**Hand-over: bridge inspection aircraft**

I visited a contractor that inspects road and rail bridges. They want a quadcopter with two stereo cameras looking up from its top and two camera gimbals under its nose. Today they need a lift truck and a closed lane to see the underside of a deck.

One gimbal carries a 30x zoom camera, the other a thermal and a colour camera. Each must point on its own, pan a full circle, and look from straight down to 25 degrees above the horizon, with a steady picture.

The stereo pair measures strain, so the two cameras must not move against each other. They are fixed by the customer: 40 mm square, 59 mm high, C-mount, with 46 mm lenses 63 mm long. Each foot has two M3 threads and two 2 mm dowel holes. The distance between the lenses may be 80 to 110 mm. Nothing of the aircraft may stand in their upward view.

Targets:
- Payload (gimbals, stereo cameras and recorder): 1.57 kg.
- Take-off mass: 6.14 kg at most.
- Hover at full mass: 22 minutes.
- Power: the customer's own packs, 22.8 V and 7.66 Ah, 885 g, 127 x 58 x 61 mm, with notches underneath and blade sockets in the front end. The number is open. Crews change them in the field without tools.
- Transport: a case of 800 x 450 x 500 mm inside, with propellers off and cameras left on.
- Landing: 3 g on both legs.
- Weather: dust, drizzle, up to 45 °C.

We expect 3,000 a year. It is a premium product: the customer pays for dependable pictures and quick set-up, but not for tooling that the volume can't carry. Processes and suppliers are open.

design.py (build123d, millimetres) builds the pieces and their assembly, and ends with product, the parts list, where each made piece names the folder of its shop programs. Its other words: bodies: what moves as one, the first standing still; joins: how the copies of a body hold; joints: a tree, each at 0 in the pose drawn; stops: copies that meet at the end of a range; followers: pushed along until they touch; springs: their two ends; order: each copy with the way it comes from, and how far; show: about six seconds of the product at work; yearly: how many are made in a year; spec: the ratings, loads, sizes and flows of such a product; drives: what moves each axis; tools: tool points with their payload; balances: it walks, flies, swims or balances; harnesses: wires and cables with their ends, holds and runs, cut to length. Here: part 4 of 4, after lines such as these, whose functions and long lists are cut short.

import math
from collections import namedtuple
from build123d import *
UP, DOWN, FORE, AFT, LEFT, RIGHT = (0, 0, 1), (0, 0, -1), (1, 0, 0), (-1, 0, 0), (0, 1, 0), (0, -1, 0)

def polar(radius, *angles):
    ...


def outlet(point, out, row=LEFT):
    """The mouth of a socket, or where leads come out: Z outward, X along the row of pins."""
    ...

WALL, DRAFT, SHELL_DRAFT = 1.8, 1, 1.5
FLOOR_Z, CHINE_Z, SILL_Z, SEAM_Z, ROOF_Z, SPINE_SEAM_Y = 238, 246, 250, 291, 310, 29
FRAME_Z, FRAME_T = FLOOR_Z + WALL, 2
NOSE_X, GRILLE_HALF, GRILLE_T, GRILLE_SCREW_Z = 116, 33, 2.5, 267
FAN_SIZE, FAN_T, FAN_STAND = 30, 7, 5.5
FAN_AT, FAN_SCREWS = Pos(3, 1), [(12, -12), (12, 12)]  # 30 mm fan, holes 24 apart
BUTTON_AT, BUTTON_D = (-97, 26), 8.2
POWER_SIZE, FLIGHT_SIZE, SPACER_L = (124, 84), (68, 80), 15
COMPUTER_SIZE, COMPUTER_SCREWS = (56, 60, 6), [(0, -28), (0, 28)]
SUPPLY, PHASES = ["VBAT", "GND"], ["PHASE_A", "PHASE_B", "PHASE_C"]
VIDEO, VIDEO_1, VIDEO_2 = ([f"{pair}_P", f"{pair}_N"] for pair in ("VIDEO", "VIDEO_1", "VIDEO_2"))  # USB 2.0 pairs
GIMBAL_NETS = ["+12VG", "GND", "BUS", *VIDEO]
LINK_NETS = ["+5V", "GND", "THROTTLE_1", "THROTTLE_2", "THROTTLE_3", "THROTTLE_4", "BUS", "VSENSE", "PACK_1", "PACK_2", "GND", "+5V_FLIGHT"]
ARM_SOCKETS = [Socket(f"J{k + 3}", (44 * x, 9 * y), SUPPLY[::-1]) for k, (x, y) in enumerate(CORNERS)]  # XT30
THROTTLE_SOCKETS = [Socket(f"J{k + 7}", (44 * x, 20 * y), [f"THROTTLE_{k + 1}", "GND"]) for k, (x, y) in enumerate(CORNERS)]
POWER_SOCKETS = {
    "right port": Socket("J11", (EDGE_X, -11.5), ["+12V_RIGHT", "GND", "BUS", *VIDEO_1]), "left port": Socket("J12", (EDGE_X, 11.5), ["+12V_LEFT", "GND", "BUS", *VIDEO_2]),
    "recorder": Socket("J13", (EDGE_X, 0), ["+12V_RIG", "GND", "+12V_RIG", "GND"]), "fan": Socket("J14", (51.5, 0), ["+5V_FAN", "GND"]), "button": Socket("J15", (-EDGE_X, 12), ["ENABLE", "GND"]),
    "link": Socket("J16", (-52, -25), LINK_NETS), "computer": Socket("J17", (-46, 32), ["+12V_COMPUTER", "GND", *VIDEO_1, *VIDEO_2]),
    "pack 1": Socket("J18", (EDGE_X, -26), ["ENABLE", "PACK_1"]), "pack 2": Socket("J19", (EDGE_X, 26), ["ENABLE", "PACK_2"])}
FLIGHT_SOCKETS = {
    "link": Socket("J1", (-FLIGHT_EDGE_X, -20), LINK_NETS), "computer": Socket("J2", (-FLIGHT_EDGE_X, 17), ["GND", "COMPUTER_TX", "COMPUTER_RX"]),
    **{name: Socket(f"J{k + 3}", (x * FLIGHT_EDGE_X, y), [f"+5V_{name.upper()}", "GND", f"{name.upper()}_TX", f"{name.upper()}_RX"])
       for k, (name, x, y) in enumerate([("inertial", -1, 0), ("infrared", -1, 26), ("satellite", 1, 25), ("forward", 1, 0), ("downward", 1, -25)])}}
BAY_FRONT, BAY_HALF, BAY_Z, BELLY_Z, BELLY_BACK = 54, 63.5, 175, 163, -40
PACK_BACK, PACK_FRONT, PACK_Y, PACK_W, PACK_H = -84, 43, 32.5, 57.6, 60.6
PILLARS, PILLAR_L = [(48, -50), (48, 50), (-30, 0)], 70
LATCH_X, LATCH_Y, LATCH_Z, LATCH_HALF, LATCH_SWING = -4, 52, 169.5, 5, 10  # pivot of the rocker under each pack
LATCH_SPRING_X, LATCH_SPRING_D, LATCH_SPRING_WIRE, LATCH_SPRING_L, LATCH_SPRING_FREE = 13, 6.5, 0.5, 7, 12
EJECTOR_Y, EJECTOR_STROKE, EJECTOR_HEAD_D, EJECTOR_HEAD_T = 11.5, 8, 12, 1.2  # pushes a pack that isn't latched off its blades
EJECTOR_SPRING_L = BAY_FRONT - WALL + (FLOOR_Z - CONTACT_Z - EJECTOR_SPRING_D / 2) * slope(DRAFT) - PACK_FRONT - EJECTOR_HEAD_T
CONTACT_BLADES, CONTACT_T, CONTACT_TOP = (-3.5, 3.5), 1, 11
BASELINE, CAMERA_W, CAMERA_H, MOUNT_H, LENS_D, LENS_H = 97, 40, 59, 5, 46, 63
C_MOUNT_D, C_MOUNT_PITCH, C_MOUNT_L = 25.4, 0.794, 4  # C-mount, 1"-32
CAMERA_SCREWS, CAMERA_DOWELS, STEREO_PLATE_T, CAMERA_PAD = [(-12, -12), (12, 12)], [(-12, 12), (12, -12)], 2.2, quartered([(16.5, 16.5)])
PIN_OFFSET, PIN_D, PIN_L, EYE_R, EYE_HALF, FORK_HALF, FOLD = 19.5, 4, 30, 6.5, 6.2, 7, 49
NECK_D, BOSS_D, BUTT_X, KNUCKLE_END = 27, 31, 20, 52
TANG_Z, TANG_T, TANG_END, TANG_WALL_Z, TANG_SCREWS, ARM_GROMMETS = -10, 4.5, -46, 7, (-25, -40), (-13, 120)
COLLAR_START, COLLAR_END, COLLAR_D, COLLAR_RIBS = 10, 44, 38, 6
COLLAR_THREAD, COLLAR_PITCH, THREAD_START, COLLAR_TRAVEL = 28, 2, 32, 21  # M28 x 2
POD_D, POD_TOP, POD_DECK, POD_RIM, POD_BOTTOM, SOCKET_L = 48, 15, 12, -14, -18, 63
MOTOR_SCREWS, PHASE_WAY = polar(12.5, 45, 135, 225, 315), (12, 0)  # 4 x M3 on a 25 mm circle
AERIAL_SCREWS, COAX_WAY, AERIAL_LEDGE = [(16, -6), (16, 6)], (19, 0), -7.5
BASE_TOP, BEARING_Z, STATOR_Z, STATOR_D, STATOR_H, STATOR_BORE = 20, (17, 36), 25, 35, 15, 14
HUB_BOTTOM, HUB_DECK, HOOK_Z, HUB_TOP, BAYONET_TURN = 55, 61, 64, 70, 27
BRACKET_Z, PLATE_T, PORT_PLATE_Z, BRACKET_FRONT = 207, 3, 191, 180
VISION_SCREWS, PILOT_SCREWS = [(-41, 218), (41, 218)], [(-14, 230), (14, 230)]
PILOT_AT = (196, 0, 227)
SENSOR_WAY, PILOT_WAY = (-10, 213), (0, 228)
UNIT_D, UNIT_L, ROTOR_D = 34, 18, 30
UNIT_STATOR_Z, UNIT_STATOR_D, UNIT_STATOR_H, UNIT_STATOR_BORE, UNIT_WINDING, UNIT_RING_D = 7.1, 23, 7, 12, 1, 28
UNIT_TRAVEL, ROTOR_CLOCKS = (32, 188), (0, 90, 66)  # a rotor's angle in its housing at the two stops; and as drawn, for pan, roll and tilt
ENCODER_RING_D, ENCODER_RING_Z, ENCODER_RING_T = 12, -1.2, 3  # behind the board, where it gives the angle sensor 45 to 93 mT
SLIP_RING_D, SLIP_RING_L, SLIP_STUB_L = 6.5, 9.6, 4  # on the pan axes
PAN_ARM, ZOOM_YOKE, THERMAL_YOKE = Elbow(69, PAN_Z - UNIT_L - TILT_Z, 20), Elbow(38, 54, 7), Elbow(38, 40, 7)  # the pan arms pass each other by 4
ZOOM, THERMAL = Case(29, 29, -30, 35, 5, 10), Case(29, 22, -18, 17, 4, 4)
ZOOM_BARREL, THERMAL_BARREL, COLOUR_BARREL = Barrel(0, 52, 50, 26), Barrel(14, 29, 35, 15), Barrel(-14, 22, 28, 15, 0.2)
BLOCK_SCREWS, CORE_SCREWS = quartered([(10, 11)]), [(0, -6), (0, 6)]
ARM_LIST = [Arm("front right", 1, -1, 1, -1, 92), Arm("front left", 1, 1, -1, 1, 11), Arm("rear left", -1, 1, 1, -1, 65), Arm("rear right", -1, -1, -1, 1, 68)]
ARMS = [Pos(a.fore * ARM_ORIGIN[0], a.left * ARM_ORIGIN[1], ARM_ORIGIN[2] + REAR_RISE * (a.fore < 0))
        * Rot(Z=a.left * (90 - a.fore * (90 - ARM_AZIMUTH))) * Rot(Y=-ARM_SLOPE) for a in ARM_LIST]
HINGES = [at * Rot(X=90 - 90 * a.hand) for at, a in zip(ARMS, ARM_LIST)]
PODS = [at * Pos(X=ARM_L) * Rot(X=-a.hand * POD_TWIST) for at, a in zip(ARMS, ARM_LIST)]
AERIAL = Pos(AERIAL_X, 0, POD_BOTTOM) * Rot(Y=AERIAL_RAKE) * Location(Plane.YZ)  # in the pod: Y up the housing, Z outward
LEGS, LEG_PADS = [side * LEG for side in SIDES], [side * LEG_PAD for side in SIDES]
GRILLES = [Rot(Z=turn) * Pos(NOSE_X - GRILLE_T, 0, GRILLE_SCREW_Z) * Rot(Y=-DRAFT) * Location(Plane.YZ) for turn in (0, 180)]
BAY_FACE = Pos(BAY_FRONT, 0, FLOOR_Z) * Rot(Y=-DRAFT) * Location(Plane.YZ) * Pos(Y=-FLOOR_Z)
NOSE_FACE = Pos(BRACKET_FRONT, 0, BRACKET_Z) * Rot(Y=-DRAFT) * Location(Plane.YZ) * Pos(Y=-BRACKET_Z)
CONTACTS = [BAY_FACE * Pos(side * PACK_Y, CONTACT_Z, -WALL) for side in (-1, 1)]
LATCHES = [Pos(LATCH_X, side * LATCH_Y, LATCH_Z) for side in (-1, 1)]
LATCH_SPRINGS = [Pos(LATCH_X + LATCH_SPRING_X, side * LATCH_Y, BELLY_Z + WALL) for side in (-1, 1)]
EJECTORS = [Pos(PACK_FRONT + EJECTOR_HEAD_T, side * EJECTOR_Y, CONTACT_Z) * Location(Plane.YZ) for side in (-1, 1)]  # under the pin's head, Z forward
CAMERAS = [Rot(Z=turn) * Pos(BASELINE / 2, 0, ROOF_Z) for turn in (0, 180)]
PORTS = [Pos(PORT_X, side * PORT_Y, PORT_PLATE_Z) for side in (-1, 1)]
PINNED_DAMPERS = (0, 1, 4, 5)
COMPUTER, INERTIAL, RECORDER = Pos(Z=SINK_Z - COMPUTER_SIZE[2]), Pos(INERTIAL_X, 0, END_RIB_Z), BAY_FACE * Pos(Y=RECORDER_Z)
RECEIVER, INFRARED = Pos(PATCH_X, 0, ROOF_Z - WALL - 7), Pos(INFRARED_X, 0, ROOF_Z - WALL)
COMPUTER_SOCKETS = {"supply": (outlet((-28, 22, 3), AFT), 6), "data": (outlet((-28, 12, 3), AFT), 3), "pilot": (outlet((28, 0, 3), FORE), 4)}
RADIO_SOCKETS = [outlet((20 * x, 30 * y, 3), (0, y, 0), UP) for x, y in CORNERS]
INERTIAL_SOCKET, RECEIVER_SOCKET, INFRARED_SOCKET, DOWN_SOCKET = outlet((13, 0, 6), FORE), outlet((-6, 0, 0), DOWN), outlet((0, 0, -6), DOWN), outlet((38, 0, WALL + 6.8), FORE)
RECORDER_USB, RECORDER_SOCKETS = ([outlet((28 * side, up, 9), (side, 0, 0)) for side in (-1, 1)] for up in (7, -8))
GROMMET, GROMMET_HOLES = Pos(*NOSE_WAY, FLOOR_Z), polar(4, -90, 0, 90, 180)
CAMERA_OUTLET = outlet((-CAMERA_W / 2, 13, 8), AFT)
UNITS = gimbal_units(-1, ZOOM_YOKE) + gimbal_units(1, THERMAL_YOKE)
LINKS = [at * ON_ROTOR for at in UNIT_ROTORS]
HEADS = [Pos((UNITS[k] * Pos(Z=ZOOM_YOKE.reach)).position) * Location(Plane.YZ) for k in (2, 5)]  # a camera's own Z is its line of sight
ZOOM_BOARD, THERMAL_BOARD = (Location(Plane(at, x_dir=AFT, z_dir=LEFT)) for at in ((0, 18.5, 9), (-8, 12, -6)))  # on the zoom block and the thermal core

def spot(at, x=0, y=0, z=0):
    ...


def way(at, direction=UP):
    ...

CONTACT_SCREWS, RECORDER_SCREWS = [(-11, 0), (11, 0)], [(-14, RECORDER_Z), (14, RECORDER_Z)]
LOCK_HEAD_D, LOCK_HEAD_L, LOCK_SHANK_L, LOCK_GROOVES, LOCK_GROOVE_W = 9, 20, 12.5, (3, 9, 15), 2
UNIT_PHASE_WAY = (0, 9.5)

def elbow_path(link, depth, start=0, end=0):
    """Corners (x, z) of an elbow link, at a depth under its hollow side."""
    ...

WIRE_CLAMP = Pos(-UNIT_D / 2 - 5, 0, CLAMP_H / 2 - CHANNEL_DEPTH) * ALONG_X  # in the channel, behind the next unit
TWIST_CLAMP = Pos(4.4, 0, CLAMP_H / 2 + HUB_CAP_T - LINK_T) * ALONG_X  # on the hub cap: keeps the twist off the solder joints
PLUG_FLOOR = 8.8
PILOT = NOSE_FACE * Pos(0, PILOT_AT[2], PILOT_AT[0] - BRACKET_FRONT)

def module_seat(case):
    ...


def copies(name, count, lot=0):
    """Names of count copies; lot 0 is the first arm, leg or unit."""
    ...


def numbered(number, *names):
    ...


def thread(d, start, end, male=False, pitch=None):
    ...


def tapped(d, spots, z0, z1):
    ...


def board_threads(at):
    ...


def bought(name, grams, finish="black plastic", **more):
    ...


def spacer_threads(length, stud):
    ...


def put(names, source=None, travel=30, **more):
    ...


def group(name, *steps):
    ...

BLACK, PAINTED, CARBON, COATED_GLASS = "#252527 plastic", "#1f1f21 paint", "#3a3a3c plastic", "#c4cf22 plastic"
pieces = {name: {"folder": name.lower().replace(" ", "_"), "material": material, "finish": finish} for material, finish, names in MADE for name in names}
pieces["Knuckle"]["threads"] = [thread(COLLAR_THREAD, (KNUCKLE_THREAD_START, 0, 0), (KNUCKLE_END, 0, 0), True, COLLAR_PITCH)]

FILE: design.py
pieces["Leg lock screw"]["threads"] = [thread(4, (0, 0, -3), (0, 0, -LOCK_SHANK_L), True)]
pieces["Lock collar"]["threads"] = [thread(COLLAR_THREAD, (0, 0, THREAD_START), (0, 0, COLLAR_END), False, COLLAR_PITCH)]

STANDARD = {
    "ISO4762 M2x5": ["Rotor screw", "Port screw", "Zoom module screw", "Thermal module screw", "Head board screw"],
    "ISO4762 M2x6": ["Contact screw", "Computer screw", "Inertial screw", "Pilot screw", "Housing screw", "Lid screw"], "ISO4762 M3x8": ["Bracket screw"],
    "ISO7380 M3x6": ["Recorder screw", "Shaft screw"], "ISO7380 M3x8": ["Adapter screw", "Cover screw", "Tail screw", "Sink screw", "Motor screw"],
    "ISO7380 M3x10": ["Belly screw", "Camera screw", "Socket screw", "Hanger screw"], "ISO7380 M3x16": ["Nose screw"], "ISO10642 M4x12": ["Root screw"],
    "TAPPING 2.2x6.5": ["Sensor screw", "Aerial screw"], "TAPPING 2.2x9.5": ["Vision screw"], "TAPPING 2.2x13": ["Fan screw"], "TAPPING 2.2x16": ["Pod screw"],
    "ISO2338 4x30": ["Hinge pin"], "ISO2338 3x20": ["Latch pin"], "ISO2338 2x6": ["Camera dowel"], "ORING 26x1.5": ["Collar brake ring"],
    "ISO7089 M3": ["Shaft washer"], "DIN6799 3.2": ["Drop pin clip", "Ejector clip"],
    "BEARING 685": ["Motor bearing outer", "Motor bearing inner"]}
pieces.update({name: {"bought": size + " with locking patch" * size.startswith(("ISO4762", "ISO7380", "ISO10642"))} for size, names in STANDARD.items() for name in names})

ROTOR_MOTOR, AXIS_MOTOR = "frameless brushless motor 3515, 12N14P, 380 rpm/V, 22.8 V 600 W", "frameless gimbal motor 2307, 12N14P, 5 ohm, 12 V 6 W"
VISION_CAMERA, VISION_LENS = "machine vision camera, global shutter, C-mount, 12 V 3 W, with its leads", "C-mount lens 16 mm f/1.4"
PILOT_CAMERA, GIMBAL_PORT, PACK_CONNECTOR = "pilot camera with tilt servo, 5 V 1.5 W", "twist-lock gimbal connector", "two-pole blade connector 60 A with two sprung signal pins"
SLIP_RING = "capsule slip ring 6.5 across with its leads: two ways of 2 A, one signal and a USB 2.0 pair"
pieces.update({
    "Fan": bought("fan 30 x 30 x 7, 5 V 0.6 W", 6),
    "Grommet": bought("four-way grommet for a 16 mm hole", 1, "black rubber", material="rubber"),
    "Wire clamp": bought("slit rubber cable grommet 8 x 4.6 x 3", 0.15, "black rubber", material="rubber"),
    "Arm grommet": bought("tapered cable grommet 21 x 5, bore 6", 1.5, "black rubber", material="rubber"),
    "Aerial grommet": bought("rubber cable sleeve 1.15 x 2.7 x 3.5", 0.02, "black rubber", material="rubber"),
    "Power button": bought("sealed latching push button M8, 36 V 0.5 A", 4, "stainless steel", threads=[thread(8, (0, 0, 0), (0, 0, 9), True, 0.75)]),
    "Button nut": bought("panel nut M8 x 0.75", 0.6, "stainless steel", threads=[thread(8, (0, 0, 0), (0, 0, 2), False, 0.75)]),
    "Pillar": bought("aluminium hexagon spacer M3 x 70, male and female", 4, "aluminium", threads=spacer_threads(PILLAR_L, 9)),
    "Board spacer": bought("aluminium hexagon spacer M3 x 15, male and female", 0.9, "aluminium", threads=spacer_threads(SPACER_L, 7)),
    "Battery": bought("lithium polymer battery pack 6S 22.8 V 7660 mAh, in a hard case, with protection, thermistor and heater, gauge, "
                      "and an output switch with enable input, precharge and reverse-current block", 885, "#333335 plastic"),
    "Battery contact": bought(PACK_CONNECTOR, 4.5, threads=tapped(2, CONTACT_SCREWS, 0, -6)),
    "Contact blade": bought(PACK_CONNECTOR, 1.2, "brass", material="brass C260"),
    "Recorder": bought("two-channel image recorder with trigger, 12 V 6 W", 55, PAINTED, threads=tapped(3, [(y, 0) for y, z in RECORDER_SCREWS], 0, 6)),
    "Downward sensors": bought("downward vision and ultrasonic sensor module, 5 V 1 W", 14),
    "Forward sensors": bought("stereo obstacle sensor module, 5 V 1 W", 14),
    "Vision computer": bought("vision processor and radio module with image store, 12 V 8 W", 38, "aluminium", threads=tapped(2, COMPUTER_SCREWS, 6, 1)),
    "Inertial module": bought("twin inertial sensor and barometer module in a damped case, 5 V 0.3 W", 24, "aluminium"),
    "Satellite receiver": bought("satellite receiver with ceramic patch and compass, 5 V 0.2 W", 14, "#c9b48f plastic"),
    "Infrared sensor": bought("infrared range sensor module, 5 V 0.2 W", 4, "#101014 plastic"),
    "Stereo camera": bought(VISION_CAMERA, 95, "aluminium", threads=[*tapped(3, CAMERA_SCREWS, 0, 7), thread(C_MOUNT_D, (0, 0, CAMERA_H + MOUNT_H), (0, 0, CAMERA_H), False, C_MOUNT_PITCH)]),
    "Camera diamond pin": bought("hardened stainless diamond locating pin, shank 2 m6 x 3.5, head 1.96 x 2.5", 0.13, "stainless steel"),
    "Camera jacket": bought(VISION_CAMERA, 12, "#48484a paint"),
    "Stereo lens": bought(VISION_LENS, 120, "#2c2c2e paint", threads=[thread(C_MOUNT_D, (0, 0, 0), (0, 0, -C_MOUNT_L), True, C_MOUNT_PITCH)]),
    "Front element": bought(VISION_LENS, 4, "#7a58e0 plastic"),
    **dict.fromkeys(("Hinge bush", "Ejector bush"), bought("flanged polymer bush 4 x 5.5 x 6", 0.2, "grey plastic", material="acetal (POM)")),
    "Arm tube A": bought("roll-wrapped carbon tube 22 x 0.8, cut and drilled, hand A", 13, CARBON),
    "Arm tube B": bought("roll-wrapped carbon tube 22 x 0.8, cut and drilled, hand B", 13, CARBON),
    "Tube pin": bought("stainless spring pin 2.5 x 4", 0.1, "stainless steel"),
    "Stop pin": bought("stainless spring pin 1.5 x 6", 0.05, "stainless steel"),
    "Mount rivet": bought("sealed stainless blind rivet 3 x 6", 0.3, "blackened steel", material="stainless steel 304", set=True),
    "Phase grommet": bought("grommet for a 9 mm hole, filled round the leads with silicone sealant", 0.2, "black rubber", material="rubber"),
    "Drain mesh": bought("self-adhesive mesh vent 6 across", 0.01, material="fabric"),
    "Strut": bought("roll-wrapped carbon tube 19 x 1, cut and slotted", 23, CARBON),
    "Skid": bought("roll-wrapped carbon tube 17 x 0.8", 22, CARBON),
    "Thermal pad": bought("thermal gap pad 8 x 26 x 1.5", 0.9, "grey rubber", material="silicone"),
    "Axis thermal pad": bought("thermal gap pad 6 x 5 x 1.25", 0.1, "grey rubber", material="silicone"),
    "Motor stator": bought(ROTOR_MOTOR, 78, "copper"),
    "Motor magnets": bought(ROTOR_MOTOR, 39, "steel"),
    "Shaft spacer": bought("bearing spacer 5 x 7 x 3", 0.4, "steel"),
    "Motor bearing spacer": bought("bearing spacer 5 x 7 x 14", 2, "steel"),
    "Motor wave washer": bought("bearing preload wave washer for an 11 mm seat, 10 N", 0.05, "steel", material="spring steel", flexible=True),
    "Axis stator": bought(AXIS_MOTOR, 14, "copper"),
    "Axis magnets": bought(AXIS_MOTOR, 8, "steel"),
    "Axis bearing outer": bought("ball bearing MR106ZZ 6x10x3", 0.5, "steel"),
    "Axis bearing inner": bought("ball bearing MR106ZZ 6x10x3", 0.3, "steel"),
    "Axis shim": bought("shim washer 6 x 7.6 x 0.5", 0.06, "steel"),
    "Axis bearing spacer": bought("bearing spacer 6 x 7.2 x 4.2", 0.4, "steel"),
    "Axis wave washer": bought("bearing preload wave washer for a 10 mm seat, 15 N", 0.04, "steel", material="spring steel", flexible=True),
    "Encoder magnet": bought("sintered NdFeB ring magnet 12 x 6 x 3, magnetised across", 1.9, "steel"),
    "Slip ring case": bought(SLIP_RING, 1),
    "Slip ring rotor": bought(SLIP_RING, 0.3),
    "Eye glass": bought("coated glass window 11 x 1", 0.2, COATED_GLASS, material="glass"),
    "Zoom glass": bought("coated glass window 26 x 1", 1.3, COATED_GLASS, material="glass"),
    "Thermal glass": bought("zinc sulphide multispectral window 15 x 1", 0.7, COATED_GLASS, material="glass"),
    "Pilot camera base": bought(PILOT_CAMERA, 10, threads=tapped(2, [(y, z - PILOT_AT[2]) for y, z in PILOT_SCREWS], BRACKET_FRONT - PILOT_AT[0], BRACKET_FRONT - PILOT_AT[0] + 5)),
    "Pilot camera head": bought(PILOT_CAMERA, 9),
    "Pilot camera glass": bought(PILOT_CAMERA, 0.1, COATED_GLASS),
    "Drop pin washer": bought("wide washer 4.3 x 12 x 1", 0.8, "blackened steel"),
    "Port socket": bought(GIMBAL_PORT + " socket with lock ring", 17, PAINTED),
    "Port plug": bought(GIMBAL_PORT + " plug", 8, PAINTED),
    "Zoom block": bought("30x zoom block camera, 12 V 4 W", 170, threads=tapped(2, BLOCK_SCREWS, module_seat(ZOOM), module_seat(ZOOM) + 4.5) + board_threads(ZOOM_BOARD)),
    "Thermal core": bought("thermal camera core 640 x 512 with lens, 12 V 1.5 W", 35, threads=tapped(2, CORE_SCREWS, module_seat(THERMAL), module_seat(THERMAL) + 4.5) + board_threads(THERMAL_BOARD)),
    "Colour module": bought("colour camera module with lens, 12 V 0.8 W", 4)})

CAMERA_PINS = copies("Camera dowel", 2) + copies("Camera diamond pin", 2)
bodies, joints, drives, stops = {"frame": []}, [], [], []
joins = [["Grommet-1", "Shell-1", "snap"], ["Zoom glass-1", "Zoom front-1", "glue"], ["Colour module-1", "Thermal front-1", "glue"],
         *[[dowel, "Stereo plate-1", "press"] for dowel in CAMERA_PINS], *[[*numbered(n, "Grille mesh", "Grille"), "glue"] for n in (1, 2)],
         ["Satellite receiver-1", "Top cover-1", "glue"], ["Infrared sensor-1", "Top cover-1", "glue"]]
for n in (1, 2):
    joins += [[*numbered(n, "Front element", "Stereo lens"), "glue"],
              [*numbered(n, "Strut", "T joint"), "glue"], [*numbered(n, "Skid", "T joint"), "glue"],
              [*numbered(n, "Port plug", "Port socket"), "snap"],  # a keyed bayonet, locked by a turn of the socket's ring
              [f"Eye glass-{n}", "Vision housing-1", "glue"], [f"Thermal glass-{n}", "Thermal front-1", "glue"],
              [*numbered(n, "Strut", "Leg socket"), "clamp"], [*numbered(n, "Leg key", "Strut"), "glue"], *[[cap, f"Skid-{n}", "press"] for cap in copies("Skid cap", 2, n - 1)]]
    for k, damper in enumerate(copies("Damper", 4, n - 1)):
        joins += [[damper, f"Port plate-{n}", "snap"], [damper, ("Nose bracket-1", "Cross bar-1")[k % 2], "snap"]]
joins += [[f"Drop pin-{n}", f"Damper-{k + 1}", "press"] for n, k in enumerate(PINNED_DAMPERS, 1)]

order = [
    put("Shell-1"), put("Centre frame-1", UP, 70),
    put("Grommet-1", DOWN), put("Power button-1", DOWN), put("Button nut-1", UP, 60),
    group("bay", put("Battery bay-1"), *[put([f"Battery contact-{n}", *copies("Contact blade", 2, n - 1)], DOWN) for n in (1, 2)], put(copies("Contact screw", 4), way(BAY_FACE)),
          put("Recorder-1", FORE), put(copies("Recorder screw", 2), way(BAY_FACE, DOWN), 140),
          put(copies("Ejector bush", 2), FORE), put(copies("Ejector spring", 2), AFT), put(copies("Ejector pin", 2), AFT), put(copies("Ejector clip", 2), DOWN)),
    put("@bay", DOWN), put(copies("Pillar", 3), DOWN, 90), put("Inertial module-1", UP, 60), put(copies("Inertial screw", 2), UP, 60)]
last_steps = []

for i, (arm, at, hinge, pod) in enumerate(zip(ARM_LIST, ARMS, HINGES, PODS)):
    n, name, out, up, down = i + 1, arm.name, way(at, FORE), way(pod), way(pod, DOWN)
    root, arm_tube = numbered(i // 2 + 1, *(f"Arm {part} {'A' if arm.hand > 0 else 'B'}" for part in ("root", "tube")))
    adapter, prop = numbered(i // 2 + 1, *(f"{part} {'CCW' if arm.spin > 0 else 'CW'}" for part in ("Adapter", "Propeller")))
    pins, rivets = copies("Tube pin", 2, i), copies("Mount rivet", 2, i)
    outer, inner, bushes = copies("Motor bearing outer", 2, i), copies("Motor bearing inner", 2, i), copies("Hinge bush", 2, i)
    bodies[f"{name} arm"] = [*numbered(n, "Knuckle", "Collar brake ring", "Motor mount", "Pod cover", "Speed controller", "Thermal pad", "Lamp lens", "Lamp board", "Aerial housing", "Aerial board",
                                       "Aerial lid", "Aerial grommet", "Drain mesh", "Phase grommet", "Motor base", "Motor wave washer", "Motor stator"),
                             arm_tube, f"Arm grommet-{2 * n}", *pins, *rivets, *outer, *bushes,
                             *copies("Pod screw", 2, i), *copies("Aerial screw", 2, i), *copies("Motor screw", 4, i)]
    bodies[f"{name} collar"] = [f"Lock collar-{n}"]
    bodies[f"{name} propeller"] = [*numbered(n, "Motor bell", "Motor magnets", "Motor shaft", "Shaft spacer", "Motor bearing spacer", "Shaft washer", "Shaft screw", "Propeller spring"),
                                   *inner, adapter, prop, *copies("Adapter screw", 2, i)]
    joins += [[*numbered(n, a, b), how] for a, b, how in (
        ("Phase grommet", "Motor mount", "press"), ("Drain mesh", "Pod cover", "glue"),
        ("Lamp lens", "Motor mount", "glue"),  # shut in its slot by the pod cover, on a bead of sealant
        ("Thermal pad", "Pod cover", "glue"),  # by its own tack
        ("Lamp board", "Lamp lens", "glue"), ("Aerial board", "Aerial housing", "glue"), ("Aerial grommet", "Pod cover", "press"),
        ("Aerial lid", "Aerial housing", "glue"), ("Motor stator", "Motor base", "glue"), ("Motor magnets", "Motor bell", "glue"), ("Motor shaft", "Motor bell", "press"))]
    joins += [[f"Hinge pin-{n}", root, "press"], [f"Arm grommet-{2 * n - 1}", root, "press"], [f"Arm grommet-{2 * n}", arm_tube, "press"],
              [arm_tube, f"Knuckle-{n}", "glue"], [arm_tube, f"Motor mount-{n}", "glue"], *[[pin, f"Knuckle-{n}", "press"] for pin in pins], *[[rivet, arm_tube, "stake"] for rivet in rivets],
              [prop, adapter, "snap"],  # a bayonet: the spring lifts the hub's notches onto the teeth of the hooks, and nothing bends
              *[[bush, f"Knuckle-{n}", "press"] for bush in bushes],
              *[[ring, f"Motor shaft-{n}", "press"] for ring in inner]]
    unlocked = 360 * COLLAR_TRAVEL / COLLAR_PITCH
    joints += [
        {"name": f"{name} fold", "type": "hinge", "on": "frame", "moves": f"{name} arm", "at": spot(hinge, y=PIN_OFFSET), "axis": way(hinge), "range": [0, FOLD],
         "after": {f"{name} lock": unlocked}, "holds_by": [f"Lock collar-{n}", root]},
        {"name": f"{name} lock", "type": "screw", "on": f"{name} arm", "moves": f"{name} collar", "at": spot(at), "axis": out, "pitch": COLLAR_PITCH, "range": [0, unlocked],
         "comes_out": True},  # it runs off its thread, but stays captive on the tube
        {"name": f"{name} rotor", "type": "hinge", "on": f"{name} arm", "moves": f"{name} propeller", "at": spot(pod, z=STATOR_Z), "axis": up}]
    stops += [{"joint": f"{name} fold", "at": angle, "between": [f"Knuckle-{n}", root]} for angle in (0, FOLD)]
    drives += [{"joint": f"{name} rotor", "by": numbered(n, "Motor stator", "Motor magnets"), "rated": 0.4, "peak": 0.7, "speed": 39000}]
    # The upper bearing is pressed onto the shaft with the shaft's head backed; it then slides into the base as the shaft enters the lower ring, which stands on a hollow anvil
    order += [
        group(f"bell {n}", put(f"Motor bell-{n}"), put(f"Motor magnets-{n}", down), put(f"Motor shaft-{n}", up, 40), put(f"Shaft spacer-{n}", down),
              put([outer[1], inner[1]], down), put(adapter, up), put(copies("Adapter screw", 2, i), up)),
        group(f"motor {n}", put(f"Motor base-{n}"), put([outer[0], inner[0]], down), put(f"Motor bearing spacer-{n}", up), put(f"Motor wave washer-{n}", up),
              put(f"Motor stator-{n}", up), put(f"@bell {n}", up, 40), put(f"Shaft washer-{n}", down), put(f"Shaft screw-{n}", down)),
        group(f"lamp {n}", put(f"Lamp lens-{n}"), put(f"Lamp board-{n}", way(pod, AFT))),
        group(f"pod cover {n}", put(f"Aerial housing-{n}"), put(f"Aerial board-{n}", way(pod * AERIAL, DOWN)), put(f"Pod cover-{n}", up),
              put(copies("Aerial screw", 2, i), up), put(f"Aerial grommet-{n}", up), put(f"Drain mesh-{n}", up), put(f"Thermal pad-{n}", up)),
        group(f"root {n}", put(root), put(f"Arm grommet-{2 * n - 1}", out, 45)),
        group(f"arm {n}", put(f"Knuckle-{n}"), put(f"Collar brake ring-{n}", out, 40), put(bushes[0], way(hinge)), put(bushes[1], way(hinge, DOWN)),
              put(f"@root {n}", way(at, AFT), 40), put(f"Hinge pin-{n}", way(at), 40), put(f"Lock collar-{n}", out, 50), put(arm_tube, out, 40),
              put(pins[0], way(at)), put(pins[1], way(at, DOWN)), put(f"Arm grommet-{2 * n}", out, 75), put(f"Motor mount-{n}", out, 50), put(rivets, up),
              put(f"Phase grommet-{n}", up), put(f"@motor {n}", up), put(copies("Motor screw", 4, i), down, 40), put(f"@lamp {n}", down), put(f"Speed controller-{n}", down)),
        put(f"@arm {n}", out, 50), put(copies("Root screw", 2, i), way(at), 50)]
    last_steps += [put(f"@pod cover {n}", down), put(copies("Pod screw", 2, i), down), put(f"Aerial lid-{n}", way(pod * AERIAL, DOWN), 15), put(f"Propeller spring-{n}", up),
                   put(prop, up, turn={"at": spot(pod), "axis": up, "angle": arm.spin * BAYONET_TURN})]

for i, (pad, leg) in enumerate(zip(LEG_PADS, LEGS)):
    n, caps = i + 1, copies("Skid cap", 2, i)
    order += [put(f"Leg socket-{n}", way(pad)), put(copies("Socket screw", 4, i), way(pad))]
    last_steps += [group(f"leg {n}", put(f"T joint-{n}"), put(f"Skid-{n}", FORE, 210), put(f"Strut-{n}", way(leg), 40), put(f"Leg key-{n}", way(leg, LEFT)),
                         put(caps[0], way(leg, FORE)), put(caps[1], way(leg, AFT))),
                   put(f"@leg {n}", way(leg, DOWN), 40), put(f"Leg lock screw-{n}", way(leg, FORE))]

order += [
    group("tail grille", put("Grille-2"), put("Grille mesh-2", way(GRILLES[1], DOWN))),
    group("nose grille", put("Grille-1"), put("Grille mesh-1", way(GRILLES[0], DOWN)), put("Fan-1", way(GRILLES[0], DOWN)), put(copies("Fan screw", 2), way(GRILLES[0], DOWN))),
    put("@nose grille", FORE), put("@tail grille", AFT), put(copies("Tail screw", 2), way(GRILLES[1])),
    group("vision bar", put("Vision housing-1"), put("Forward sensors-1", way(NOSE_FACE, DOWN)), put(copies("Eye glass", 2), way(NOSE_FACE))),
    *[group(f"port {n}", put(f"Port plate-{n}"), put(f"Port socket-{n}", UP), put(copies("Port screw", 3, n - 1), UP), put(copies("Damper", 4, n - 1), UP)) for n in (1, 2)],
    group("nose", put("Nose bracket-1"), put("@vision bar", FORE), put(numbered(1, "Pilot camera base", "Pilot camera head", "Pilot camera glass"), UP),
          put(copies("Vision screw", 2) + copies("Pilot screw", 2), way(NOSE_FACE, DOWN)), put(copies("Truss", 2), UP), put("Cross bar-1", DOWN), put(copies("Bracket screw", 4), DOWN),
          put("@port 1", DOWN), put("@port 2", DOWN), put(copies("Drop pin", 4), DOWN, 40), put(copies("Drop pin washer", 4), UP, 12), put(copies("Drop pin clip", 4), AFT, 15)),
    put("@nose", FORE, 60), put(copies("Nose screw", 2), FORE), put(copies("Hanger screw", 2), UP, 60),
    group("power board", put("Power board-1")),  # the packs' leads are soldered in on the bench, and go down through the floor with the board
    put("@power board", UP, 60), put(copies("Board spacer", 4), UP, 60), put("Flight board-1", UP, 40), put(copies("Board spacer", 4, 1), UP, 40),
    group("computer", put("Heat sink-1"), put("Vision computer-1", DOWN), put(copies("Computer screw", 2), UP)),
    put("@computer", UP), put(copies("Sink screw", 4), UP),
    group("belly", put("Belly-1"), put("Downward sensors-1", UP), put(copies("Sensor screw", 2), UP),
          put(copies("Latch spring", 2), UP), put(copies("Battery latch", 2), UP), put("Latch pin-1", RIGHT), put("Latch pin-2", LEFT)),
    put("@belly", DOWN), put(copies("Belly screw", 3), DOWN),
    group("stereo plate", put("Stereo plate-1"), put(copies("Roof gasket", 2), UP)),
    group("cover", put("Top cover-1"), put(["Satellite receiver-1", "Infrared sensor-1"], DOWN), put("@stereo plate", DOWN), put(CAMERA_PINS, UP),
          *[put(numbered(n, *unit), UP) for unit in (("Stereo camera", "Camera jacket"), ("Stereo lens", "Front element")) for n in (1, 2)], put(copies("Camera screw", 4), DOWN)),
    put("Cover gasket-1", UP), put("@cover", UP), put(copies("Cover screw", 4), UP), *last_steps]

# Roll and tilt end on their stop pins, and the controller halts a few degrees sooner; pan has a slip ring, so whole turns by hand do no harm
AXES = [("pan", UP, [-320, 320], 180), ("roll", FORE, [end - ROTOR_CLOCKS[1] for end in UNIT_TRAVEL], 180), ("tilt", RIGHT, [ROTOR_CLOCKS[2] - end for end in UNIT_TRAVEL[::-1]], 120)]
for g, camera in enumerate(("Zoom", "Thermal")):
    name, first = camera.lower(), 3 * g
    case, front, back, yoke, yoke_cover = (f"{camera} {part}-1" for part in ("case", "front", "back", "yoke", "yoke cover"))
    sensor, glass, module = (("Zoom block-1", ["Zoom glass-1"], []), ("Thermal core-1", copies("Thermal glass", 2), ["Colour module-1"]))[g]
    pan_arm, pan_cover, plug, head_board, slip_case, slip_rotor, holder, case_film = numbered(g + 1, "Pan arm", "Pan arm cover", "Port plug", "Head board", "Slip ring case", "Slip ring rotor", "Slip ring holder", "Case film")
    clamps, caps, stop_pins, board_screws = (copies(piece, 2, g) for piece in ("Wire clamp", "Hub cap", "Stop pin", "Head board screw"))
    twist_clamps, module_screws = copies("Wire clamp", 2, g + 2), copies(f"{camera} module screw", len((BLOCK_SCREWS, CORE_SCREWS)[g]))
    chain = ["frame", f"{name} pan arm", f"{name} yoke", f"{name} camera"]
    bodies.update(zip(chain[1:], ([pan_arm, pan_cover, slip_rotor, clamps[0], caps[0], twist_clamps[0]], [yoke, yoke_cover, clamps[1], caps[1], twist_clamps[1]],
                                  [case, case_film, front, back, sensor, head_board, *board_screws, *glass, *module, *module_screws, *copies("Lid screw", 8, g)])))
    joins += [[piece, link, "glue"] for link, *stuck in zip((pan_arm, yoke), (pan_cover, yoke_cover), clamps, caps) for piece in stuck]
    joins += [[clamp, cap, "glue"] for clamp, cap in zip(twist_clamps, caps)] + [[case_film, case, "glue"]]
    joins += [[holder, f"Axis housing-{first + 1}", "glue"], [slip_case, holder, "glue"], [slip_rotor, f"Axis shaft-{first + 1}", "glue"]]  # in silicone, which lets the slip ring find its axis
    for a, (axis, direction, span, speed) in enumerate(AXES):
        k = first + a
        n, ahead, behind, pins = k + 1, way(UNITS[k]), way(UNITS[k], DOWN), stop_pins[a - 1:a]
        outer, inner, films = (copies(piece, 2, k) for piece in ("Axis bearing outer", "Axis bearing inner", "Axis insulator"))
        bodies[chain[a]] += [*numbered(n, "Axis housing", "Axis stator", "Axis board", "Axis thermal pad", "Axis wave washer"), *outer, *films, *pins, *copies("Housing screw", 3, k)]
        bodies[chain[a + 1]] += [*numbered(n, "Axis rotor", "Axis magnets", "Axis shaft", "Axis bearing spacer", "Axis shim", "Encoder magnet"), *inner, *copies("Rotor screw", 3, k)]
        joins += [[*numbered(n, "Axis stator", "Axis housing"), "glue"], [*numbered(n, "Axis board", "Axis housing"), "glue"], [*numbered(n, "Axis magnets", "Axis rotor"), "glue"],
                  [*numbered(n, "Encoder magnet", "Axis shaft"), "glue"], [*numbered(n, "Axis shaft", "Axis rotor"), "press"], *[[film, f"Axis housing-{n}", "glue"] for film in films],
                  *[[pin, f"Axis housing-{n}", "press"] for pin in pins], *[[ring, f"Axis shaft-{n}", "press"] for ring in inner], [*numbered(n, "Axis thermal pad", "Axis housing"), "glue"]]
        joints += [{"name": f"{name} {axis}", "type": "hinge", "on": chain[a], "moves": chain[a + 1], "at": spot(UNITS[k], z=UNIT_L / 2), "axis": direction, "range": span}]
        stops += [{"joint": f"{name} {axis}", "at": end, "between": [f"Axis rotor-{n}", pin]} for pin in pins for end in span]
        drives += [{"joint": f"{name} {axis}", "by": numbered(n, "Axis stator", "Axis magnets"), "rated": 0.05, "peak": 0.1, "speed": speed}]
        # The rotor is pressed home on the shim with the shaft's collar backed: the force goes through the inner rings and their spacer
        order += [group(f"rotor {n}", put(f"Axis rotor-{n}"), put(f"Axis magnets-{n}", behind)),
                  group(f"{name} {axis} unit", put(f"Axis housing-{n}"), *[put(pin, ahead) for pin in pins], put([outer[0], inner[0]], behind), put(f"Axis shaft-{n}", behind),
                        put(f"Axis bearing spacer-{n}", ahead), put(f"Axis wave washer-{n}", ahead), put([outer[1], inner[1]], ahead), put(f"Axis stator-{n}", ahead),
                        put(f"Axis shim-{n}", ahead), put(f"@rotor {n}", ahead), put(films, behind), put(f"Axis thermal pad-{n}", behind), put(f"Axis board-{n}", behind), put(f"Encoder magnet-{n}", behind))]
    order += [
        *[group(f"{name} {axis} cap", put(cap), put(clamp, inside)) for axis, cap, clamp, inside in zip(("roll", "tilt"), caps, twist_clamps, (FORE, LEFT))],
        group(f"{name} back", put(back), put(sensor, FORE), put(module_screws, AFT), put(head_board, UP), put(board_screws, UP)),
        group(f"{name} front", put(front), put(glass, FORE), *[put(m, AFT) for m in module]),
        # A bead of silicone sealant is laid in the case's opening before the tilt unit goes in, and fills the gap round its rotor
        group(f"{name} head", put(case), put(f"@{name} tilt unit", RIGHT), put(copies("Rotor screw", 3, first + 2), LEFT, 60), put(case_film, LEFT),
              put(f"@{name} back", AFT, 100), put(copies("Lid screw", 4, 2 * g + 1), AFT), put(f"@{name} front", FORE), put(copies("Lid screw", 4, 2 * g), FORE)),
        group(f"{name} cradle", put(f"@{name} roll unit"), put(yoke, FORE), put(copies("Rotor screw", 3, first + 1), FORE), put(clamps[1], LEFT, 12), put(yoke_cover, (1, 1, 0)),
              put(f"@{name} head", LEFT, 70), put(copies("Housing screw", 3, first + 2), RIGHT), put(f"@{name} tilt cap", RIGHT)),
        group(f"{name} gimbal", put(f"@{name} pan unit"), put([slip_case, slip_rotor], UP), put(holder, UP), put(plug, UP), put(copies("Housing screw", 3, first), UP),
              put(pan_arm, DOWN), put(copies("Rotor screw", 3, first), DOWN), put(clamps[0], FORE, 12), put(pan_cover, (1, 0, -1)),
              put(f"@{name} cradle", FORE, 100), put(copies("Housing screw", 3, first + 1), AFT), put(f"@{name} roll cap", AFT)),
        put(f"@{name} gimbal", DOWN)]  # the socket's ring is then turned to lock it

# Each pack slides in from behind against its ejector and onto its blades, and its latch rises into its notch
springs, followers = [], []
for n, (side, y, pivot, seat, ejector) in enumerate(zip(("right", "left"), (-PACK_Y, PACK_Y), LATCHES, LATCH_SPRINGS, EJECTORS), 1):
    pack, latch, pin, clip, guide = numbered(n, "Battery", "Battery latch", "Ejector pin", "Ejector clip", "Ejector bush")
    bodies.update({f"{side} battery": [pack], f"{side} latch": [latch], f"{side} ejector": [pin, clip]})
    joins += [[f"Latch pin-{n}", "Belly-1", "press"], [guide, "Battery bay-1", "press"]]
    joints += [
        {"name": f"{side} battery release", "type": "hinge", "on": "frame", "moves": f"{side} latch", "at": spot(pivot), "axis": LEFT, "range": [0, LATCH_SWING]},
        {"name": f"{side} battery slide", "type": "slide", "on": "frame", "moves": f"{side} battery", "at": [0, y, BAY_Z + PACK_H / 2], "axis": AFT, "range": [0, PACK_FRONT + NOSE_X],
         "comes_out": True, "after": {f"{side} battery release": LATCH_SWING}, "holds_by": [latch, pack]},
        {"name": f"{side} eject", "type": "slide", "on": "frame", "moves": f"{side} ejector", "at": spot(ejector, z=EJECTOR_SPRING_L), "axis": AFT, "range": [0, EJECTOR_STROKE]}]
    followers += [{"joint": f"{side} eject", "between": [pin, pack], "toward": 1}]
    stops += [*[{"joint": f"{side} battery release", "at": angle, "between": [latch, "Belly-1"]} for angle in (0, LATCH_SWING)],
              {"joint": f"{side} eject", "at": EJECTOR_STROKE, "between": [clip, guide]}]
    springs += [{"copy": f"Latch spring-{n}", "from": ["frame", spot(seat)], "to": [f"{side} latch", spot(seat, z=LATCH_SPRING_L)]},
                {"copy": f"Ejector spring-{n}", "from": [f"{side} ejector", spot(ejector)], "to": ["frame", spot(ejector, z=EJECTOR_SPRING_L)]}]
    order += [put(pack, AFT, 160)]

bodies["pilot camera"] = ["Pilot camera head-1", "Pilot camera glass-1"]
joints += [{"name": "pilot tilt", "type": "hinge", "on": "frame", "moves": "pilot camera", "at": spot(PILOT), "axis": RIGHT, "range": [-30, 30]}]
drives += [{"joint": "pilot tilt", "by": ["Pilot camera base-1", "Pilot camera head-1"], "rated": 0.005, "peak": 0.01, "speed": 90}]


# ---------------------------------------------------------------- Wiring but for the two blue bundles
# Rails   VBAT        both packs, each behind its own switch with precharge and reverse-current block, 22.8 V, 37 A in hover and 105 A for seconds
#         +12V        power board U1, 1.7 A: vision computer, recorder and through it the stereo cameras
#         +12VG       power board U2, 1.55 A without end and 3.6 A for moments: both gimbals; a winding takes 5 W at rated and 20 W at peak torque,
#                     and each head board shares so much among its three axes; both together take 35 W at most
#         +5V         power board U3, 0.6 A: fan and outside sensors; it stands by for the flight controller through a diode
#         +5V_FLIGHT  power board U4, 0.2 A: flight controller and inertial module alone
# Fuses   power board F1 ahead of U1 to U3 and F2 ahead of U4; F3 to F9, and F1 to F5 of the flight board, resettable, one for each thin lead;
#         each speed controller limits its current by a shunt and its heat by a thermistor, and feeds its lamp through a resistor
# Drivers rotor motors: one speed controller in each pod (harness Arm, then Phases), which also switches that arm's lamp (Lamp)
#         gimbal motors and their angle sensors: one axis board behind each motor (Right and Left port, then port, slip ring, pan, roll, tilt; Axis phases)
#         pilot camera and its servo: vision computer (Pilot camera); fan: power board (Fan)
# Inputs  inertial, satellite, infrared, forward and downward sensors: a serial port each on the flight board; aerials: vision computer (Arm)
#         each pack's gauge: flight board (Pack signals, Link); each camera's gyro: its head board, which commands the three axis boards over BUS
# Stop    a pack is on only while its enable pin sees the power board's coding resistor; the power button (Button) shorts this, and every drive goes dead
# Seals   silicone sealant fills the lead holes of the nose bracket and of the motor bases round their leads; a base's before the motor goes onto its mount

COLOURS = ["red", "black", "yellow", "white", "green", "blue", "orange", "grey", "brown", "violet", "black", "red"]


def on_board(board, ref, **more):
    return {"board": board, "ref": ref, **more}


def on_unit(copy, at, by="lead", **more):
    """An end on a bought unit; the wires leave along the Z of at, side by side along its X."""
    return {"on": copy, "by": by, "at": spot(at), "out": way(at), "row": way(at, FORE), **more}


def wires(start, end, nets, size, amps, colours=COLOURS):
    """One wire for each net, pin to pin; supply, return and phases carry the current. size: one gauge, or theirs and that of the signals."""
    loaded, (thick, thin) = lambda net: net[0] == "+" or net in SUPPLY + PHASES, size if isinstance(size, tuple) else (size, size)
    colours = ["black" if net == "GND" else "red" if net[0] == "+" else colour for net, colour in zip(nets, colours)]
    return [[net, f"{start}.{pin}", f"{end}.{pin}", f"AWG{thick if loaded(net) else thin} silicone {colour}", amps if loaded(net) else 0.02]
            for pin, (net, colour) in enumerate(zip(nets, colours), 1)]


def simple(name, after, start, end, run, nets, size, amps, cover=None, dressed=False, **holds):
    laid = {word: value for word, value in (("via", ["a", *run, "b"]), ("cover", cover), ("dressed", dressed)) if value}
    return {"name": name, "after": after, "ends": {"a": start, "b": end}, "holds": holds, "runs": [laid], "wires": wires("a", "b", nets, size, amps)}


def power(name):
    return on_board("Power board-1", POWER_SOCKETS[name].ref, keyed="label")


def flight(name):
    return on_board("Flight board-1", FLIGHT_SOCKETS[name].ref, keyed="label")


def computer(name):
    at, pins = COMPUTER_SOCKETS[name]
    return on_unit("Vision computer-1", COMPUTER * at, f"JST GH {pins}", keyed="label")


def gimbal_amps(g, axes):
    """A camera head, the boards of so many axes, and the 5 W that their windings share."""
    return round((0.36, 0.22)[g] + 0.02 * axes + 0.42 * bool(axes), 2)


def sensor_lead(name, copy, at, run, amps, **holds):
    return simple(name.title(), "Sink screw-4", flight(name), on_unit(copy, at, "JST GH 4", keyed="label"), run, FLIGHT_SOCKETS[name].nets, 28, amps, **holds)


harnesses = [
    *[{"name": f"Pack {n}", "after": "Power board-1",
       "ends": {**{pole: on_unit(blade, at * outlet((x, CONTACT_TOP, -4.7), LEFT, FORE), "solder", after="Board spacer-4") for pole, blade, x in zip(("plus", "minus"), copies("Contact blade", 2, n - 1), CONTACT_BLADES)},
                "board": on_board("Power board-1", f"J{n}", out=DOWN)},
       "runs": [["plus", 51, "board"], ["minus", 51, "board"]],
       "wires": [["VBAT", "plus.1", "board.1", "AWG12 silicone red", 19], ["GND", "minus.1", "board.2", "AWG12 silicone black", 19]]} for n, at in enumerate(CONTACTS, 1)],
    *[simple(f"Pack signals {n}", "Board spacer-4", power(f"pack {n}"), on_unit(f"Battery contact-{n}", at * outlet((-side * 9, 7, -4.7), LEFT, FORE), pitch=1),
             [50, [69, side * 25, 248], [62, side * 25, 244.5], [52, side * 25.5, 244.5], [48, side * 25.5, 238], "bay", 32], POWER_SOCKETS[f"pack {n}"].nets, 28, 0.02,
             bay={"by": "tape", "on": "Battery bay-1", "at": spot(BAY_FACE, side * 24, 225, -WALL - 1.1), "along": DOWN})
      for n, side, at in zip((1, 2), (-1, 1), CONTACTS)],
    simple("Button", "Board spacer-4", power("button"), on_unit("Power button-1", Pos(*BUTTON_AT, FLOOR_Z + 14), "solder", pitch=3), [45, [-76, 17, 256], [-90, 23, 260]], POWER_SOCKETS["button"].nets, 28, 0.02),
    simple("Fan", "Board spacer-4", power("fan"), on_unit("Fan-1", GRILLES[0] * FAN_AT * outlet((-FAN_SIZE / 2, -6, -FAN_STAND - FAN_T / 2), AFT)),
           [65, [62, -3, 263], [94, -19, 262]], POWER_SOCKETS["fan"].nets, 28, 0.12),
    simple("Recorder", "Board spacer-4", power("recorder"), on_unit("Recorder-1", RECORDER * outlet((4, 0, 0), DOWN, FORE)),
           [67, [70, 1, 248], [62, 3, 244.5], [52, 4, 244.5], [48, 4, 238], [48.5, 4, 220]], POWER_SOCKETS["recorder"].nets, 28, 0.5),
    simple("Link", "Sink screw-4", power("link"), flight("link"), [27], LINK_NETS, 28, 0.5),
    simple("Computer supply", "Sink screw-4", power("computer"), computer("supply"), [38, [-47, 24, 274]], POWER_SOCKETS["computer"].nets, 28, 0.8, "twisted"),
    simple("Computer data", "Sink screw-4", flight("computer"), computer("data"), [24, [-42, 17, 274]], FLIGHT_SOCKETS["computer"].nets, 28, 0.02),
    sensor_lead("inertial", "Inertial module-1", INERTIAL * INERTIAL_SOCKET, [41, [-56, 0, 263]], 0.06),
    sensor_lead("satellite", "Satellite receiver-1", RECEIVER * RECEIVER_SOCKET, [95, [44, 27, 276], [46, 36, 290], [50, 22, 296], [54, 6, 294]], 0.04),
    sensor_lead("infrared", "Infrared sensor-1", INFRARED * INFRARED_SOCKET, [90, [-42, 28, 276], [-46, 36, 290], [-70, 26, 292]], 0.04),
    sensor_lead("downward", "Downward sensors-1", Pos(Z=BELLY_Z) * DOWN_SOCKET,
                [114, [52, -27, 262], [66, -22, 252], [60, -17, 245], [50, -7, 244.5], [49, -5, 220], "bay", 78, [51, 0, 178], [51, -10, 171], [50, -24, 169], [43, -22, 168], [48, -9, 167.5]], 0.2,
                bay={"by": "tape", "on": "Battery bay-1", "at": spot(BAY_FACE, 0, 197, -WALL - 1.3), "along": DOWN})]

# Through the four holes of the nose grommet to both gimbal ports, the forward sensors and the pilot camera
port_leads = [on_unit(f"Port socket-{n}", at * Rot(Z=turn) * outlet((14.5, 0, 8), FORE)) for n, at, turn in zip((1, 2), PORTS, (95, -95))]
NOSE_LEADS = [
    ("Right port", power("right port"), [37, [76, -9, 255]], [98, [95, -8, 216], [112, -30, 204]], port_leads[0], POWER_SOCKETS["right port"].nets, gimbal_amps(0, 3)),
    ("Pilot camera", computer("pilot"), [87, [74, 0, 274]], [100, [106, 1, 227]], on_unit("Pilot camera base-1", NOSE_FACE * outlet((*PILOT_WAY, 0), DOWN, FORE), pitch=1),
     ["+5V", "GND", "SERVO", "PILOT_VIDEO"], 0.3),
    ("Left port", power("left port"), [37, [76, 9, 255]], [98, [95, 8, 216], [112, 30, 204]], port_leads[1], POWER_SOCKETS["left port"].nets, gimbal_amps(1, 3)),
    ("Forward", flight("forward"), [68, [68, 0, 266]], [112, [105, -2, 219]], on_unit("Forward sensors-1", NOSE_FACE * outlet((*SENSOR_WAY, 6), DOWN, FORE), pitch=1),
     FLIGHT_SOCKETS["forward"].nets, 0.2)]
for (name, plug, inside, outside, unit, nets, amps), hole in zip(NOSE_LEADS, GROMMET_HOLES):
    harnesses += [{"name": name, "after": "Sink screw-4", "ends": {"a": {**plug, "fitted_in_place": True}, "b": unit},
                   "holds": {"grommet": {"by": "Grommet-1", "at": spot(GROMMET, *hole, WALL / 2), "along": DOWN}},
                   "runs": [{"via": ["a", *inside, "grommet"], "cover": "twisted"}, {"via": ["grommet", *outside, "b"], "cover": "sleeve"}], "wires": wires("a", "b", nets, 28, amps)}]

# In an arm the wires lie in a slack coil for the fold; in the pod they are long enough to be soldered with the boards held outside
PHASE_LOOP = [(11, 0, 11), (5, -4, 7), (-3, -9, 6), (-9, 0, 7), (-2, 8, 6), (8, 3, 4)]
LAMP_LOOP = [(6, 15, -2), (-6, 15, 0), (-8, 15, 6), (4, 14, 7), (12, 8, 7)]
COAX_PATH = [(-24, 4, 0), (-12, 10, -3), (6, 12, -4), (16.5, 7, -5), (18, 1, -10)]
for i, (arm, at, pod) in enumerate(zip(ARM_LIST, ARMS, PODS)):
    n, controller, up, plugged = i + 1, f"Speed controller-{i + 1}", way(pod), {"after": "Sink screw-4", "keyed": "label"}
    harnesses += [
        simple(f"Phases {n}", f"Motor screw-{4 * n}", on_unit(f"Motor stator-{n}", pod * outlet((*PHASE_WAY, STATOR_Z - 2.5), DOWN), pitch=2.9), on_board(controller, "J3", out=up),
               [82, *(spot(pod, *p) for p in PHASE_LOOP)], PHASES, 16, 16, cover="sleeve"),
        simple(f"Lamp {n}", f"Lamp board-{n}", on_board(controller, "J4", out=up), on_board(f"Lamp board-{n}", "J1", out=way(pod, AFT)),
               [68, *(spot(pod, *p) for p in LAMP_LOOP)], ["LAMP_FEED", "LAMP"], 30, 0.02),
        {"name": f"Arm {n}", "after": f"Motor mount-{n}",
         "ends": {"power": on_board("Power board-1", ARM_SOCKETS[i].ref, **plugged), "throttle": on_board("Power board-1", THROTTLE_SOCKETS[i].ref, **plugged),
                  "radio": on_unit("Vision computer-1", COMPUTER * RADIO_SOCKETS[i], "U.FL", exit=(arm.fore, 0, 0), **plugged),
                  "supply": on_board(controller, "J1", out=up), "signal": on_board(controller, "J2", out=up),
                  "aerial": on_board(f"Aerial board-{n}", "J1", out=way(pod * AERIAL * Rot(X=-115)), after=f"Pod screw-{2 * n}")},
         "holds": {**{hold: {"by": grommet, "at": spot(at, x), "along": way(at, FORE)} for hold, grommet, x in zip(("root", "tube"), copies("Arm grommet", 2, i), ARM_GROMMETS)},
                   "cover": {"by": f"Aerial grommet-{n}", "at": spot(pod, *COAX_WAY, POD_BOTTOM), "along": way(pod, DOWN), "after": f"Pod screw-{2 * n}"}},
         "runs": [["power", 80, "root"], ["throttle", 72, "root"], ["radio", 92, "root"],
                  ["root", 149, spot(at, BUTT_X), spot(at, 45, 6), spot(at, 65, 0, 6), spot(at, 85, -6), spot(at, 105, 0, -5), "tube"],
                  ["tube", 90, "supply"], ["tube", 92, "signal"], ["tube", 135, *(spot(pod, *p) for p in COAX_PATH), "cover", 24, "aerial"]],
         "wires": [["VBAT", "power.2", "supply.1", "AWG16 silicone red", 9.3], ["GND", "power.1", "supply.2", "AWG16 silicone black", 9.3],
                   *wires("throttle", "signal", [f"THROTTLE_{n}>THROTTLE", "GND"], 28, 0.02, ["white", "black"])],
         "cables": [{"kind": "coax", "d": 1.13, "from": "radio", "to": "aerial"}]}]


# In a gimbal, five fine wires go from board to board through each hollow shaft and along the link behind it.
# They are laid before the link's cover goes on, and soldered to the next unit through the window in the hub.
def axis_pads(k, ref, **more):
    return on_board(f"Axis board-{k + 1}", ref, out=way(UNITS[k], DOWN), **more)


def twist_hold(k):
    cap = f"@{('zoom', 'thermal')[k // 3]} {AXES[k % 3][0]} cap"
    return {"by": f"Wire clamp-{k - k // 3 + 4}", "at": spot(UNITS[k] * TWIST_CLAMP), "along": way(UNITS[k], AFT), "after": cap}


def through_shaft(k, length):
    return [8.5, "twist", length, spot(UNITS[k], z=1), spot(UNITS[k], z=UNIT_L - 1)]


def camera_nets(n):
    return ["+12VG", "GND", f"CONTROL_{n}", *(VIDEO_1, VIDEO_2)[n - 1]]


GIMBAL_WIRES = (28, 32)
PLUG_COIL = [(x, y, z) for (x, y), z in zip(polar(5.4, 110, 20, -70, -160, -250), (-11.5, -11.8, -11, -9.3, -7.5))] + [(-7, 3, -3)]  # slack, to solder with the plug lifted off
Loom = namedtuple("Loom", "camera yoke yoke_run sensor tilt_run outlet lead")
LOOMS = [Loom("Zoom", ZOOM_YOKE, 87, "Zoom block-1", (80, (-14.5, 5, 3), (-15, 14, 20), (-13, 17, 30)), outlet((14, 12, 14), FORE), (40, (22, 13, 22), (16, 19, 31))),
         Loom("Thermal", THERMAL_YOKE, 73, "Thermal core-1", (62, (-12, 2, 4), (-8, 9, 14)), outlet((3.5, -2, -4), AFT), (40, (-3, 0, 3), (1, 8, 14)))]
for g, (camera, yoke, yoke_run, sensor, tilt_run, lead_outlet, lead) in enumerate(LOOMS):
    n, pan, roll, tilt = g + 1, 3 * g, 3 * g + 1, 3 * g + 2
    in_head = lambda length, *points: [length, *(spot(HEADS[g], *point) for point in points)]
    slip_rotor = on_unit(f"Slip ring rotor-{n}", UNITS[pan] * outlet((0, 0, ENCODER_RING_Z + SLIP_STUB_L), UP), pitch=0.7)
    harnesses += [
        simple(f"{camera} port", f"Slip ring holder-{n}", on_unit(f"Port plug-{n}", PORTS[g] * outlet((-5.3, 0, PLUG_FLOOR), DOWN, RIGHT), "solder", pitch=1.3), axis_pads(pan, "J1"),
               [58, *(spot(UNITS[pan], *point) for point in PLUG_COIL)], GIMBAL_NETS, GIMBAL_WIRES, gimbal_amps(g, 3), "twisted"),
        simple(f"{camera} slip ring", f"Slip ring holder-{n}", axis_pads(pan, "J2"), on_unit(f"Slip ring case-{n}", UNITS[pan] * outlet((SLIP_RING_D / 2, 0, -6), FORE), pitch=0.9),
               [12, spot(UNITS[pan], 7, 0, -4.8)], GIMBAL_NETS, GIMBAL_WIRES, gimbal_amps(g, 2), "twisted", dressed=True)]
    for k, axis, link, start, run, holds in ((pan, "pan", PAN_ARM, slip_rotor, [113.5, spot(UNITS[pan], z=UNIT_L - 1)], {}),
                                             (roll, "roll", yoke, axis_pads(roll, "J2"), through_shaft(roll, yoke_run), {"twist": twist_hold(roll)})):
        channel = [spot(LINKS[k], x, 0, z) for x, z in elbow_path(link, 2.6, -9)[:3]]
        clamp = {"by": f"Wire clamp-{k - g + 1}", "at": spot(UNITS[k + 1] * WIRE_CLAMP), "along": way(UNITS[k + 1], FORE)}
        harnesses += [simple(f"{camera} {axis}", clamp["by"], start, axis_pads(k + 1, "J1", after=f"Housing screw-{3 * k + 6}"),
                             [*run, *channel, "clamp", 17.5, spot(UNITS[k + 1], -12, 0, -3.6)], GIMBAL_NETS, GIMBAL_WIRES, gimbal_amps(g, tilt - k), "twisted", clamp=clamp, **holds)]
    harnesses += [
        simple(f"{camera} tilt", f"Rotor screw-{3 * tilt + 3}", axis_pads(tilt, "J2"), on_board(f"Head board-{n}", "J1", keyed="label", after=f"Lid screw-{8 * n}"),
               through_shaft(tilt, tilt_run[0]) + in_head(*tilt_run)[1:], GIMBAL_NETS, GIMBAL_WIRES, gimbal_amps(g, 0), "twisted", twist=twist_hold(tilt)),
        simple(f"{camera} camera", f"Head board screw-{2 * n}", on_unit(sensor, HEADS[g] * lead_outlet, pitch=1), on_board(f"Head board-{n}", f"J{n + 1}", keyed="label"),
               in_head(*lead), camera_nets(n), GIMBAL_WIRES, gimbal_amps(g, 0), "twisted")]
    # A stator's leads are threaded through the board at full length, and clipped once it is seated
    harnesses += [simple(f"Axis phases {k + 1}", f"Axis board-{k + 1}", on_unit(f"Axis stator-{k + 1}", UNITS[k] * outlet((*UNIT_PHASE_WAY, UNIT_STATOR_Z - UNIT_WINDING), DOWN, AFT), pitch=1.3),
                         on_board(f"Axis board-{k + 1}", "J3", out=way(UNITS[k])), [2.4], PHASES, 28, 1.06) for k in (pan, roll, tilt)]
harnesses += [simple("Colour module", "Lid screw-16", on_board("Head board-2", "J2", keyed="label"), on_unit("Colour module-1", HEADS[1] * outlet((COLOUR_BARREL.y + 3, -3, THERMAL.front), DOWN), pitch=1),
                     [72, *(spot(HEADS[1], *point) for point in ((11, 17.5, 15), (0, 17, 15.5), (-3, 4, 15), (-2, -12, 10), (-9, -12, 3)))], camera_nets(1), GIMBAL_WIRES, 0.07, "twisted")]

# The two blue bundles cross on the cover and go down beside the legs to the recorder: a USB 3 cable for the images, and one for supply and trigger
STEREO_NETS = ["+12V", "GND", "TRIGGER", "STROBE"]
BUNDLES = [
    ((24, -69.6, 213), FORE, [87, (6, 4, 317), (-3, -22, 316), (-5, -37, 315.5), "roof", 179, (-14, -80, 316), (-19, -109, 306), (-21, -103, 275), (-22, -82, 250), (-8, -72, 226)],
     [63, (52, -68, 218)], [70, (54, -69.5, 209)]),
    ((23, 69.6, 221), (0.94, 0, -0.34), [229, (-6, -5, 324), (3, 22, 327), (8, 50, 317), (14, 80, 307), (18, 97, 297), (23, 103, 280), (18, 92, 258), (6, 74, 236)],
     [63, (52, 68, 219)], [71, (54, 69.5, 210)])]
ROOF_HOLD = {"by": "tape", "on": "Top cover-1", "at": (-9, -56, 312.4), "along": (-0.2, -0.98, 0)}  # keeps the longer bundle out of the rotors' reach
for n, (taped, along, run, to_usb, to_supply) in enumerate(BUNDLES, 1):
    harnesses += [{
        "name": f"Stereo {n}",
        "ends": {"camera": on_unit(f"Stereo camera-{n}", CAMERAS[n - 1] * CAMERA_OUTLET), "usb": on_unit("Recorder-1", RECORDER * RECORDER_USB[n - 1], "USB-C"),
                 "supply": on_unit("Recorder-1", RECORDER * RECORDER_SOCKETS[n - 1], "Micro-Fit 2x2")},
        "holds": {"bay": {"by": "tape", "on": "Battery bay-1", "at": taped, "along": along}, **({"roof": ROOF_HOLD} if "roof" in run else {})},
        "runs": [{"via": ["camera", *run, "bay"], "cover": "blue braid", "dressed": True}, ["bay", *to_usb, "usb"], ["bay", *to_supply, "supply"]],
        "cables": [{"kind": "blue USB 3 cable", "d": 4.6, "from": "camera", "to": "usb", "amps": 0.02},
                   {"kind": "4x0.14 screened blue cable", "d": 4.6, "from": "camera", "to": "supply",
                    "cores": [[net, str(pin), str(pin), colour, 0.25 if pin < 3 else 0.02] for pin, (net, colour) in enumerate(zip(STEREO_NETS, COLOURS), 1)]}]}]


def flying(turns, seconds, **gimbals):
    move = {f"{arm.name} rotor": arm.spin * 360 * turns for arm in ARM_LIST}
    move.update({f"{camera} {axis}": angle for camera in ("zoom", "thermal") for axis, angle in gimbals.items()})
    return {"move": {**move, "pilot tilt": gimbals["tilt"] / 4}, "seconds": seconds, "steady": True}


product = {
    "name": "Inspection quadcopter with stereo cameras and twin gimbals",
    "yearly": 3000,
    "pieces": pieces, "bodies": bodies, "joins": joins, "joints": joints, "stops": stops, "springs": springs, "followers": followers,
    "drives": drives, "order": order, "harnesses": harnesses,
    "balances": True,
    "tools": [{"on": "Centre frame-1", "at": [0, 0, FRAME_Z], "payload_kg": 1.57}],
    "show": [flying(3, 1.5, pan=0, roll=0, tilt=-90), flying(7, 1.5, pan=45, roll=20, tilt=-30), flying(11, 2, pan=-45, roll=-20, tilt=25), flying(15, 1.5, pan=0, roll=0, tilt=0)],
    "spec": {"grams": 6140, "volts": 22.8, "watts": 850, "run_hours": 0.37, "size": [None, None, 437],
             "hot": dict.fromkeys(copies("Battery", 2), 45),  # the packs warm themselves in the cold, and work up to 45 C
             "loads": [{"on": "Motor base-1", "newtons": 30, "way": way(PODS[0])}, {"on": "T joint-1", "newtons": 90, "way": UP},  # full thrust; a landing at 3 g
                       {"on": "Battery-1", "newtons": 26, "way": AFT}]},  # a pack at 3 g against the latch
}
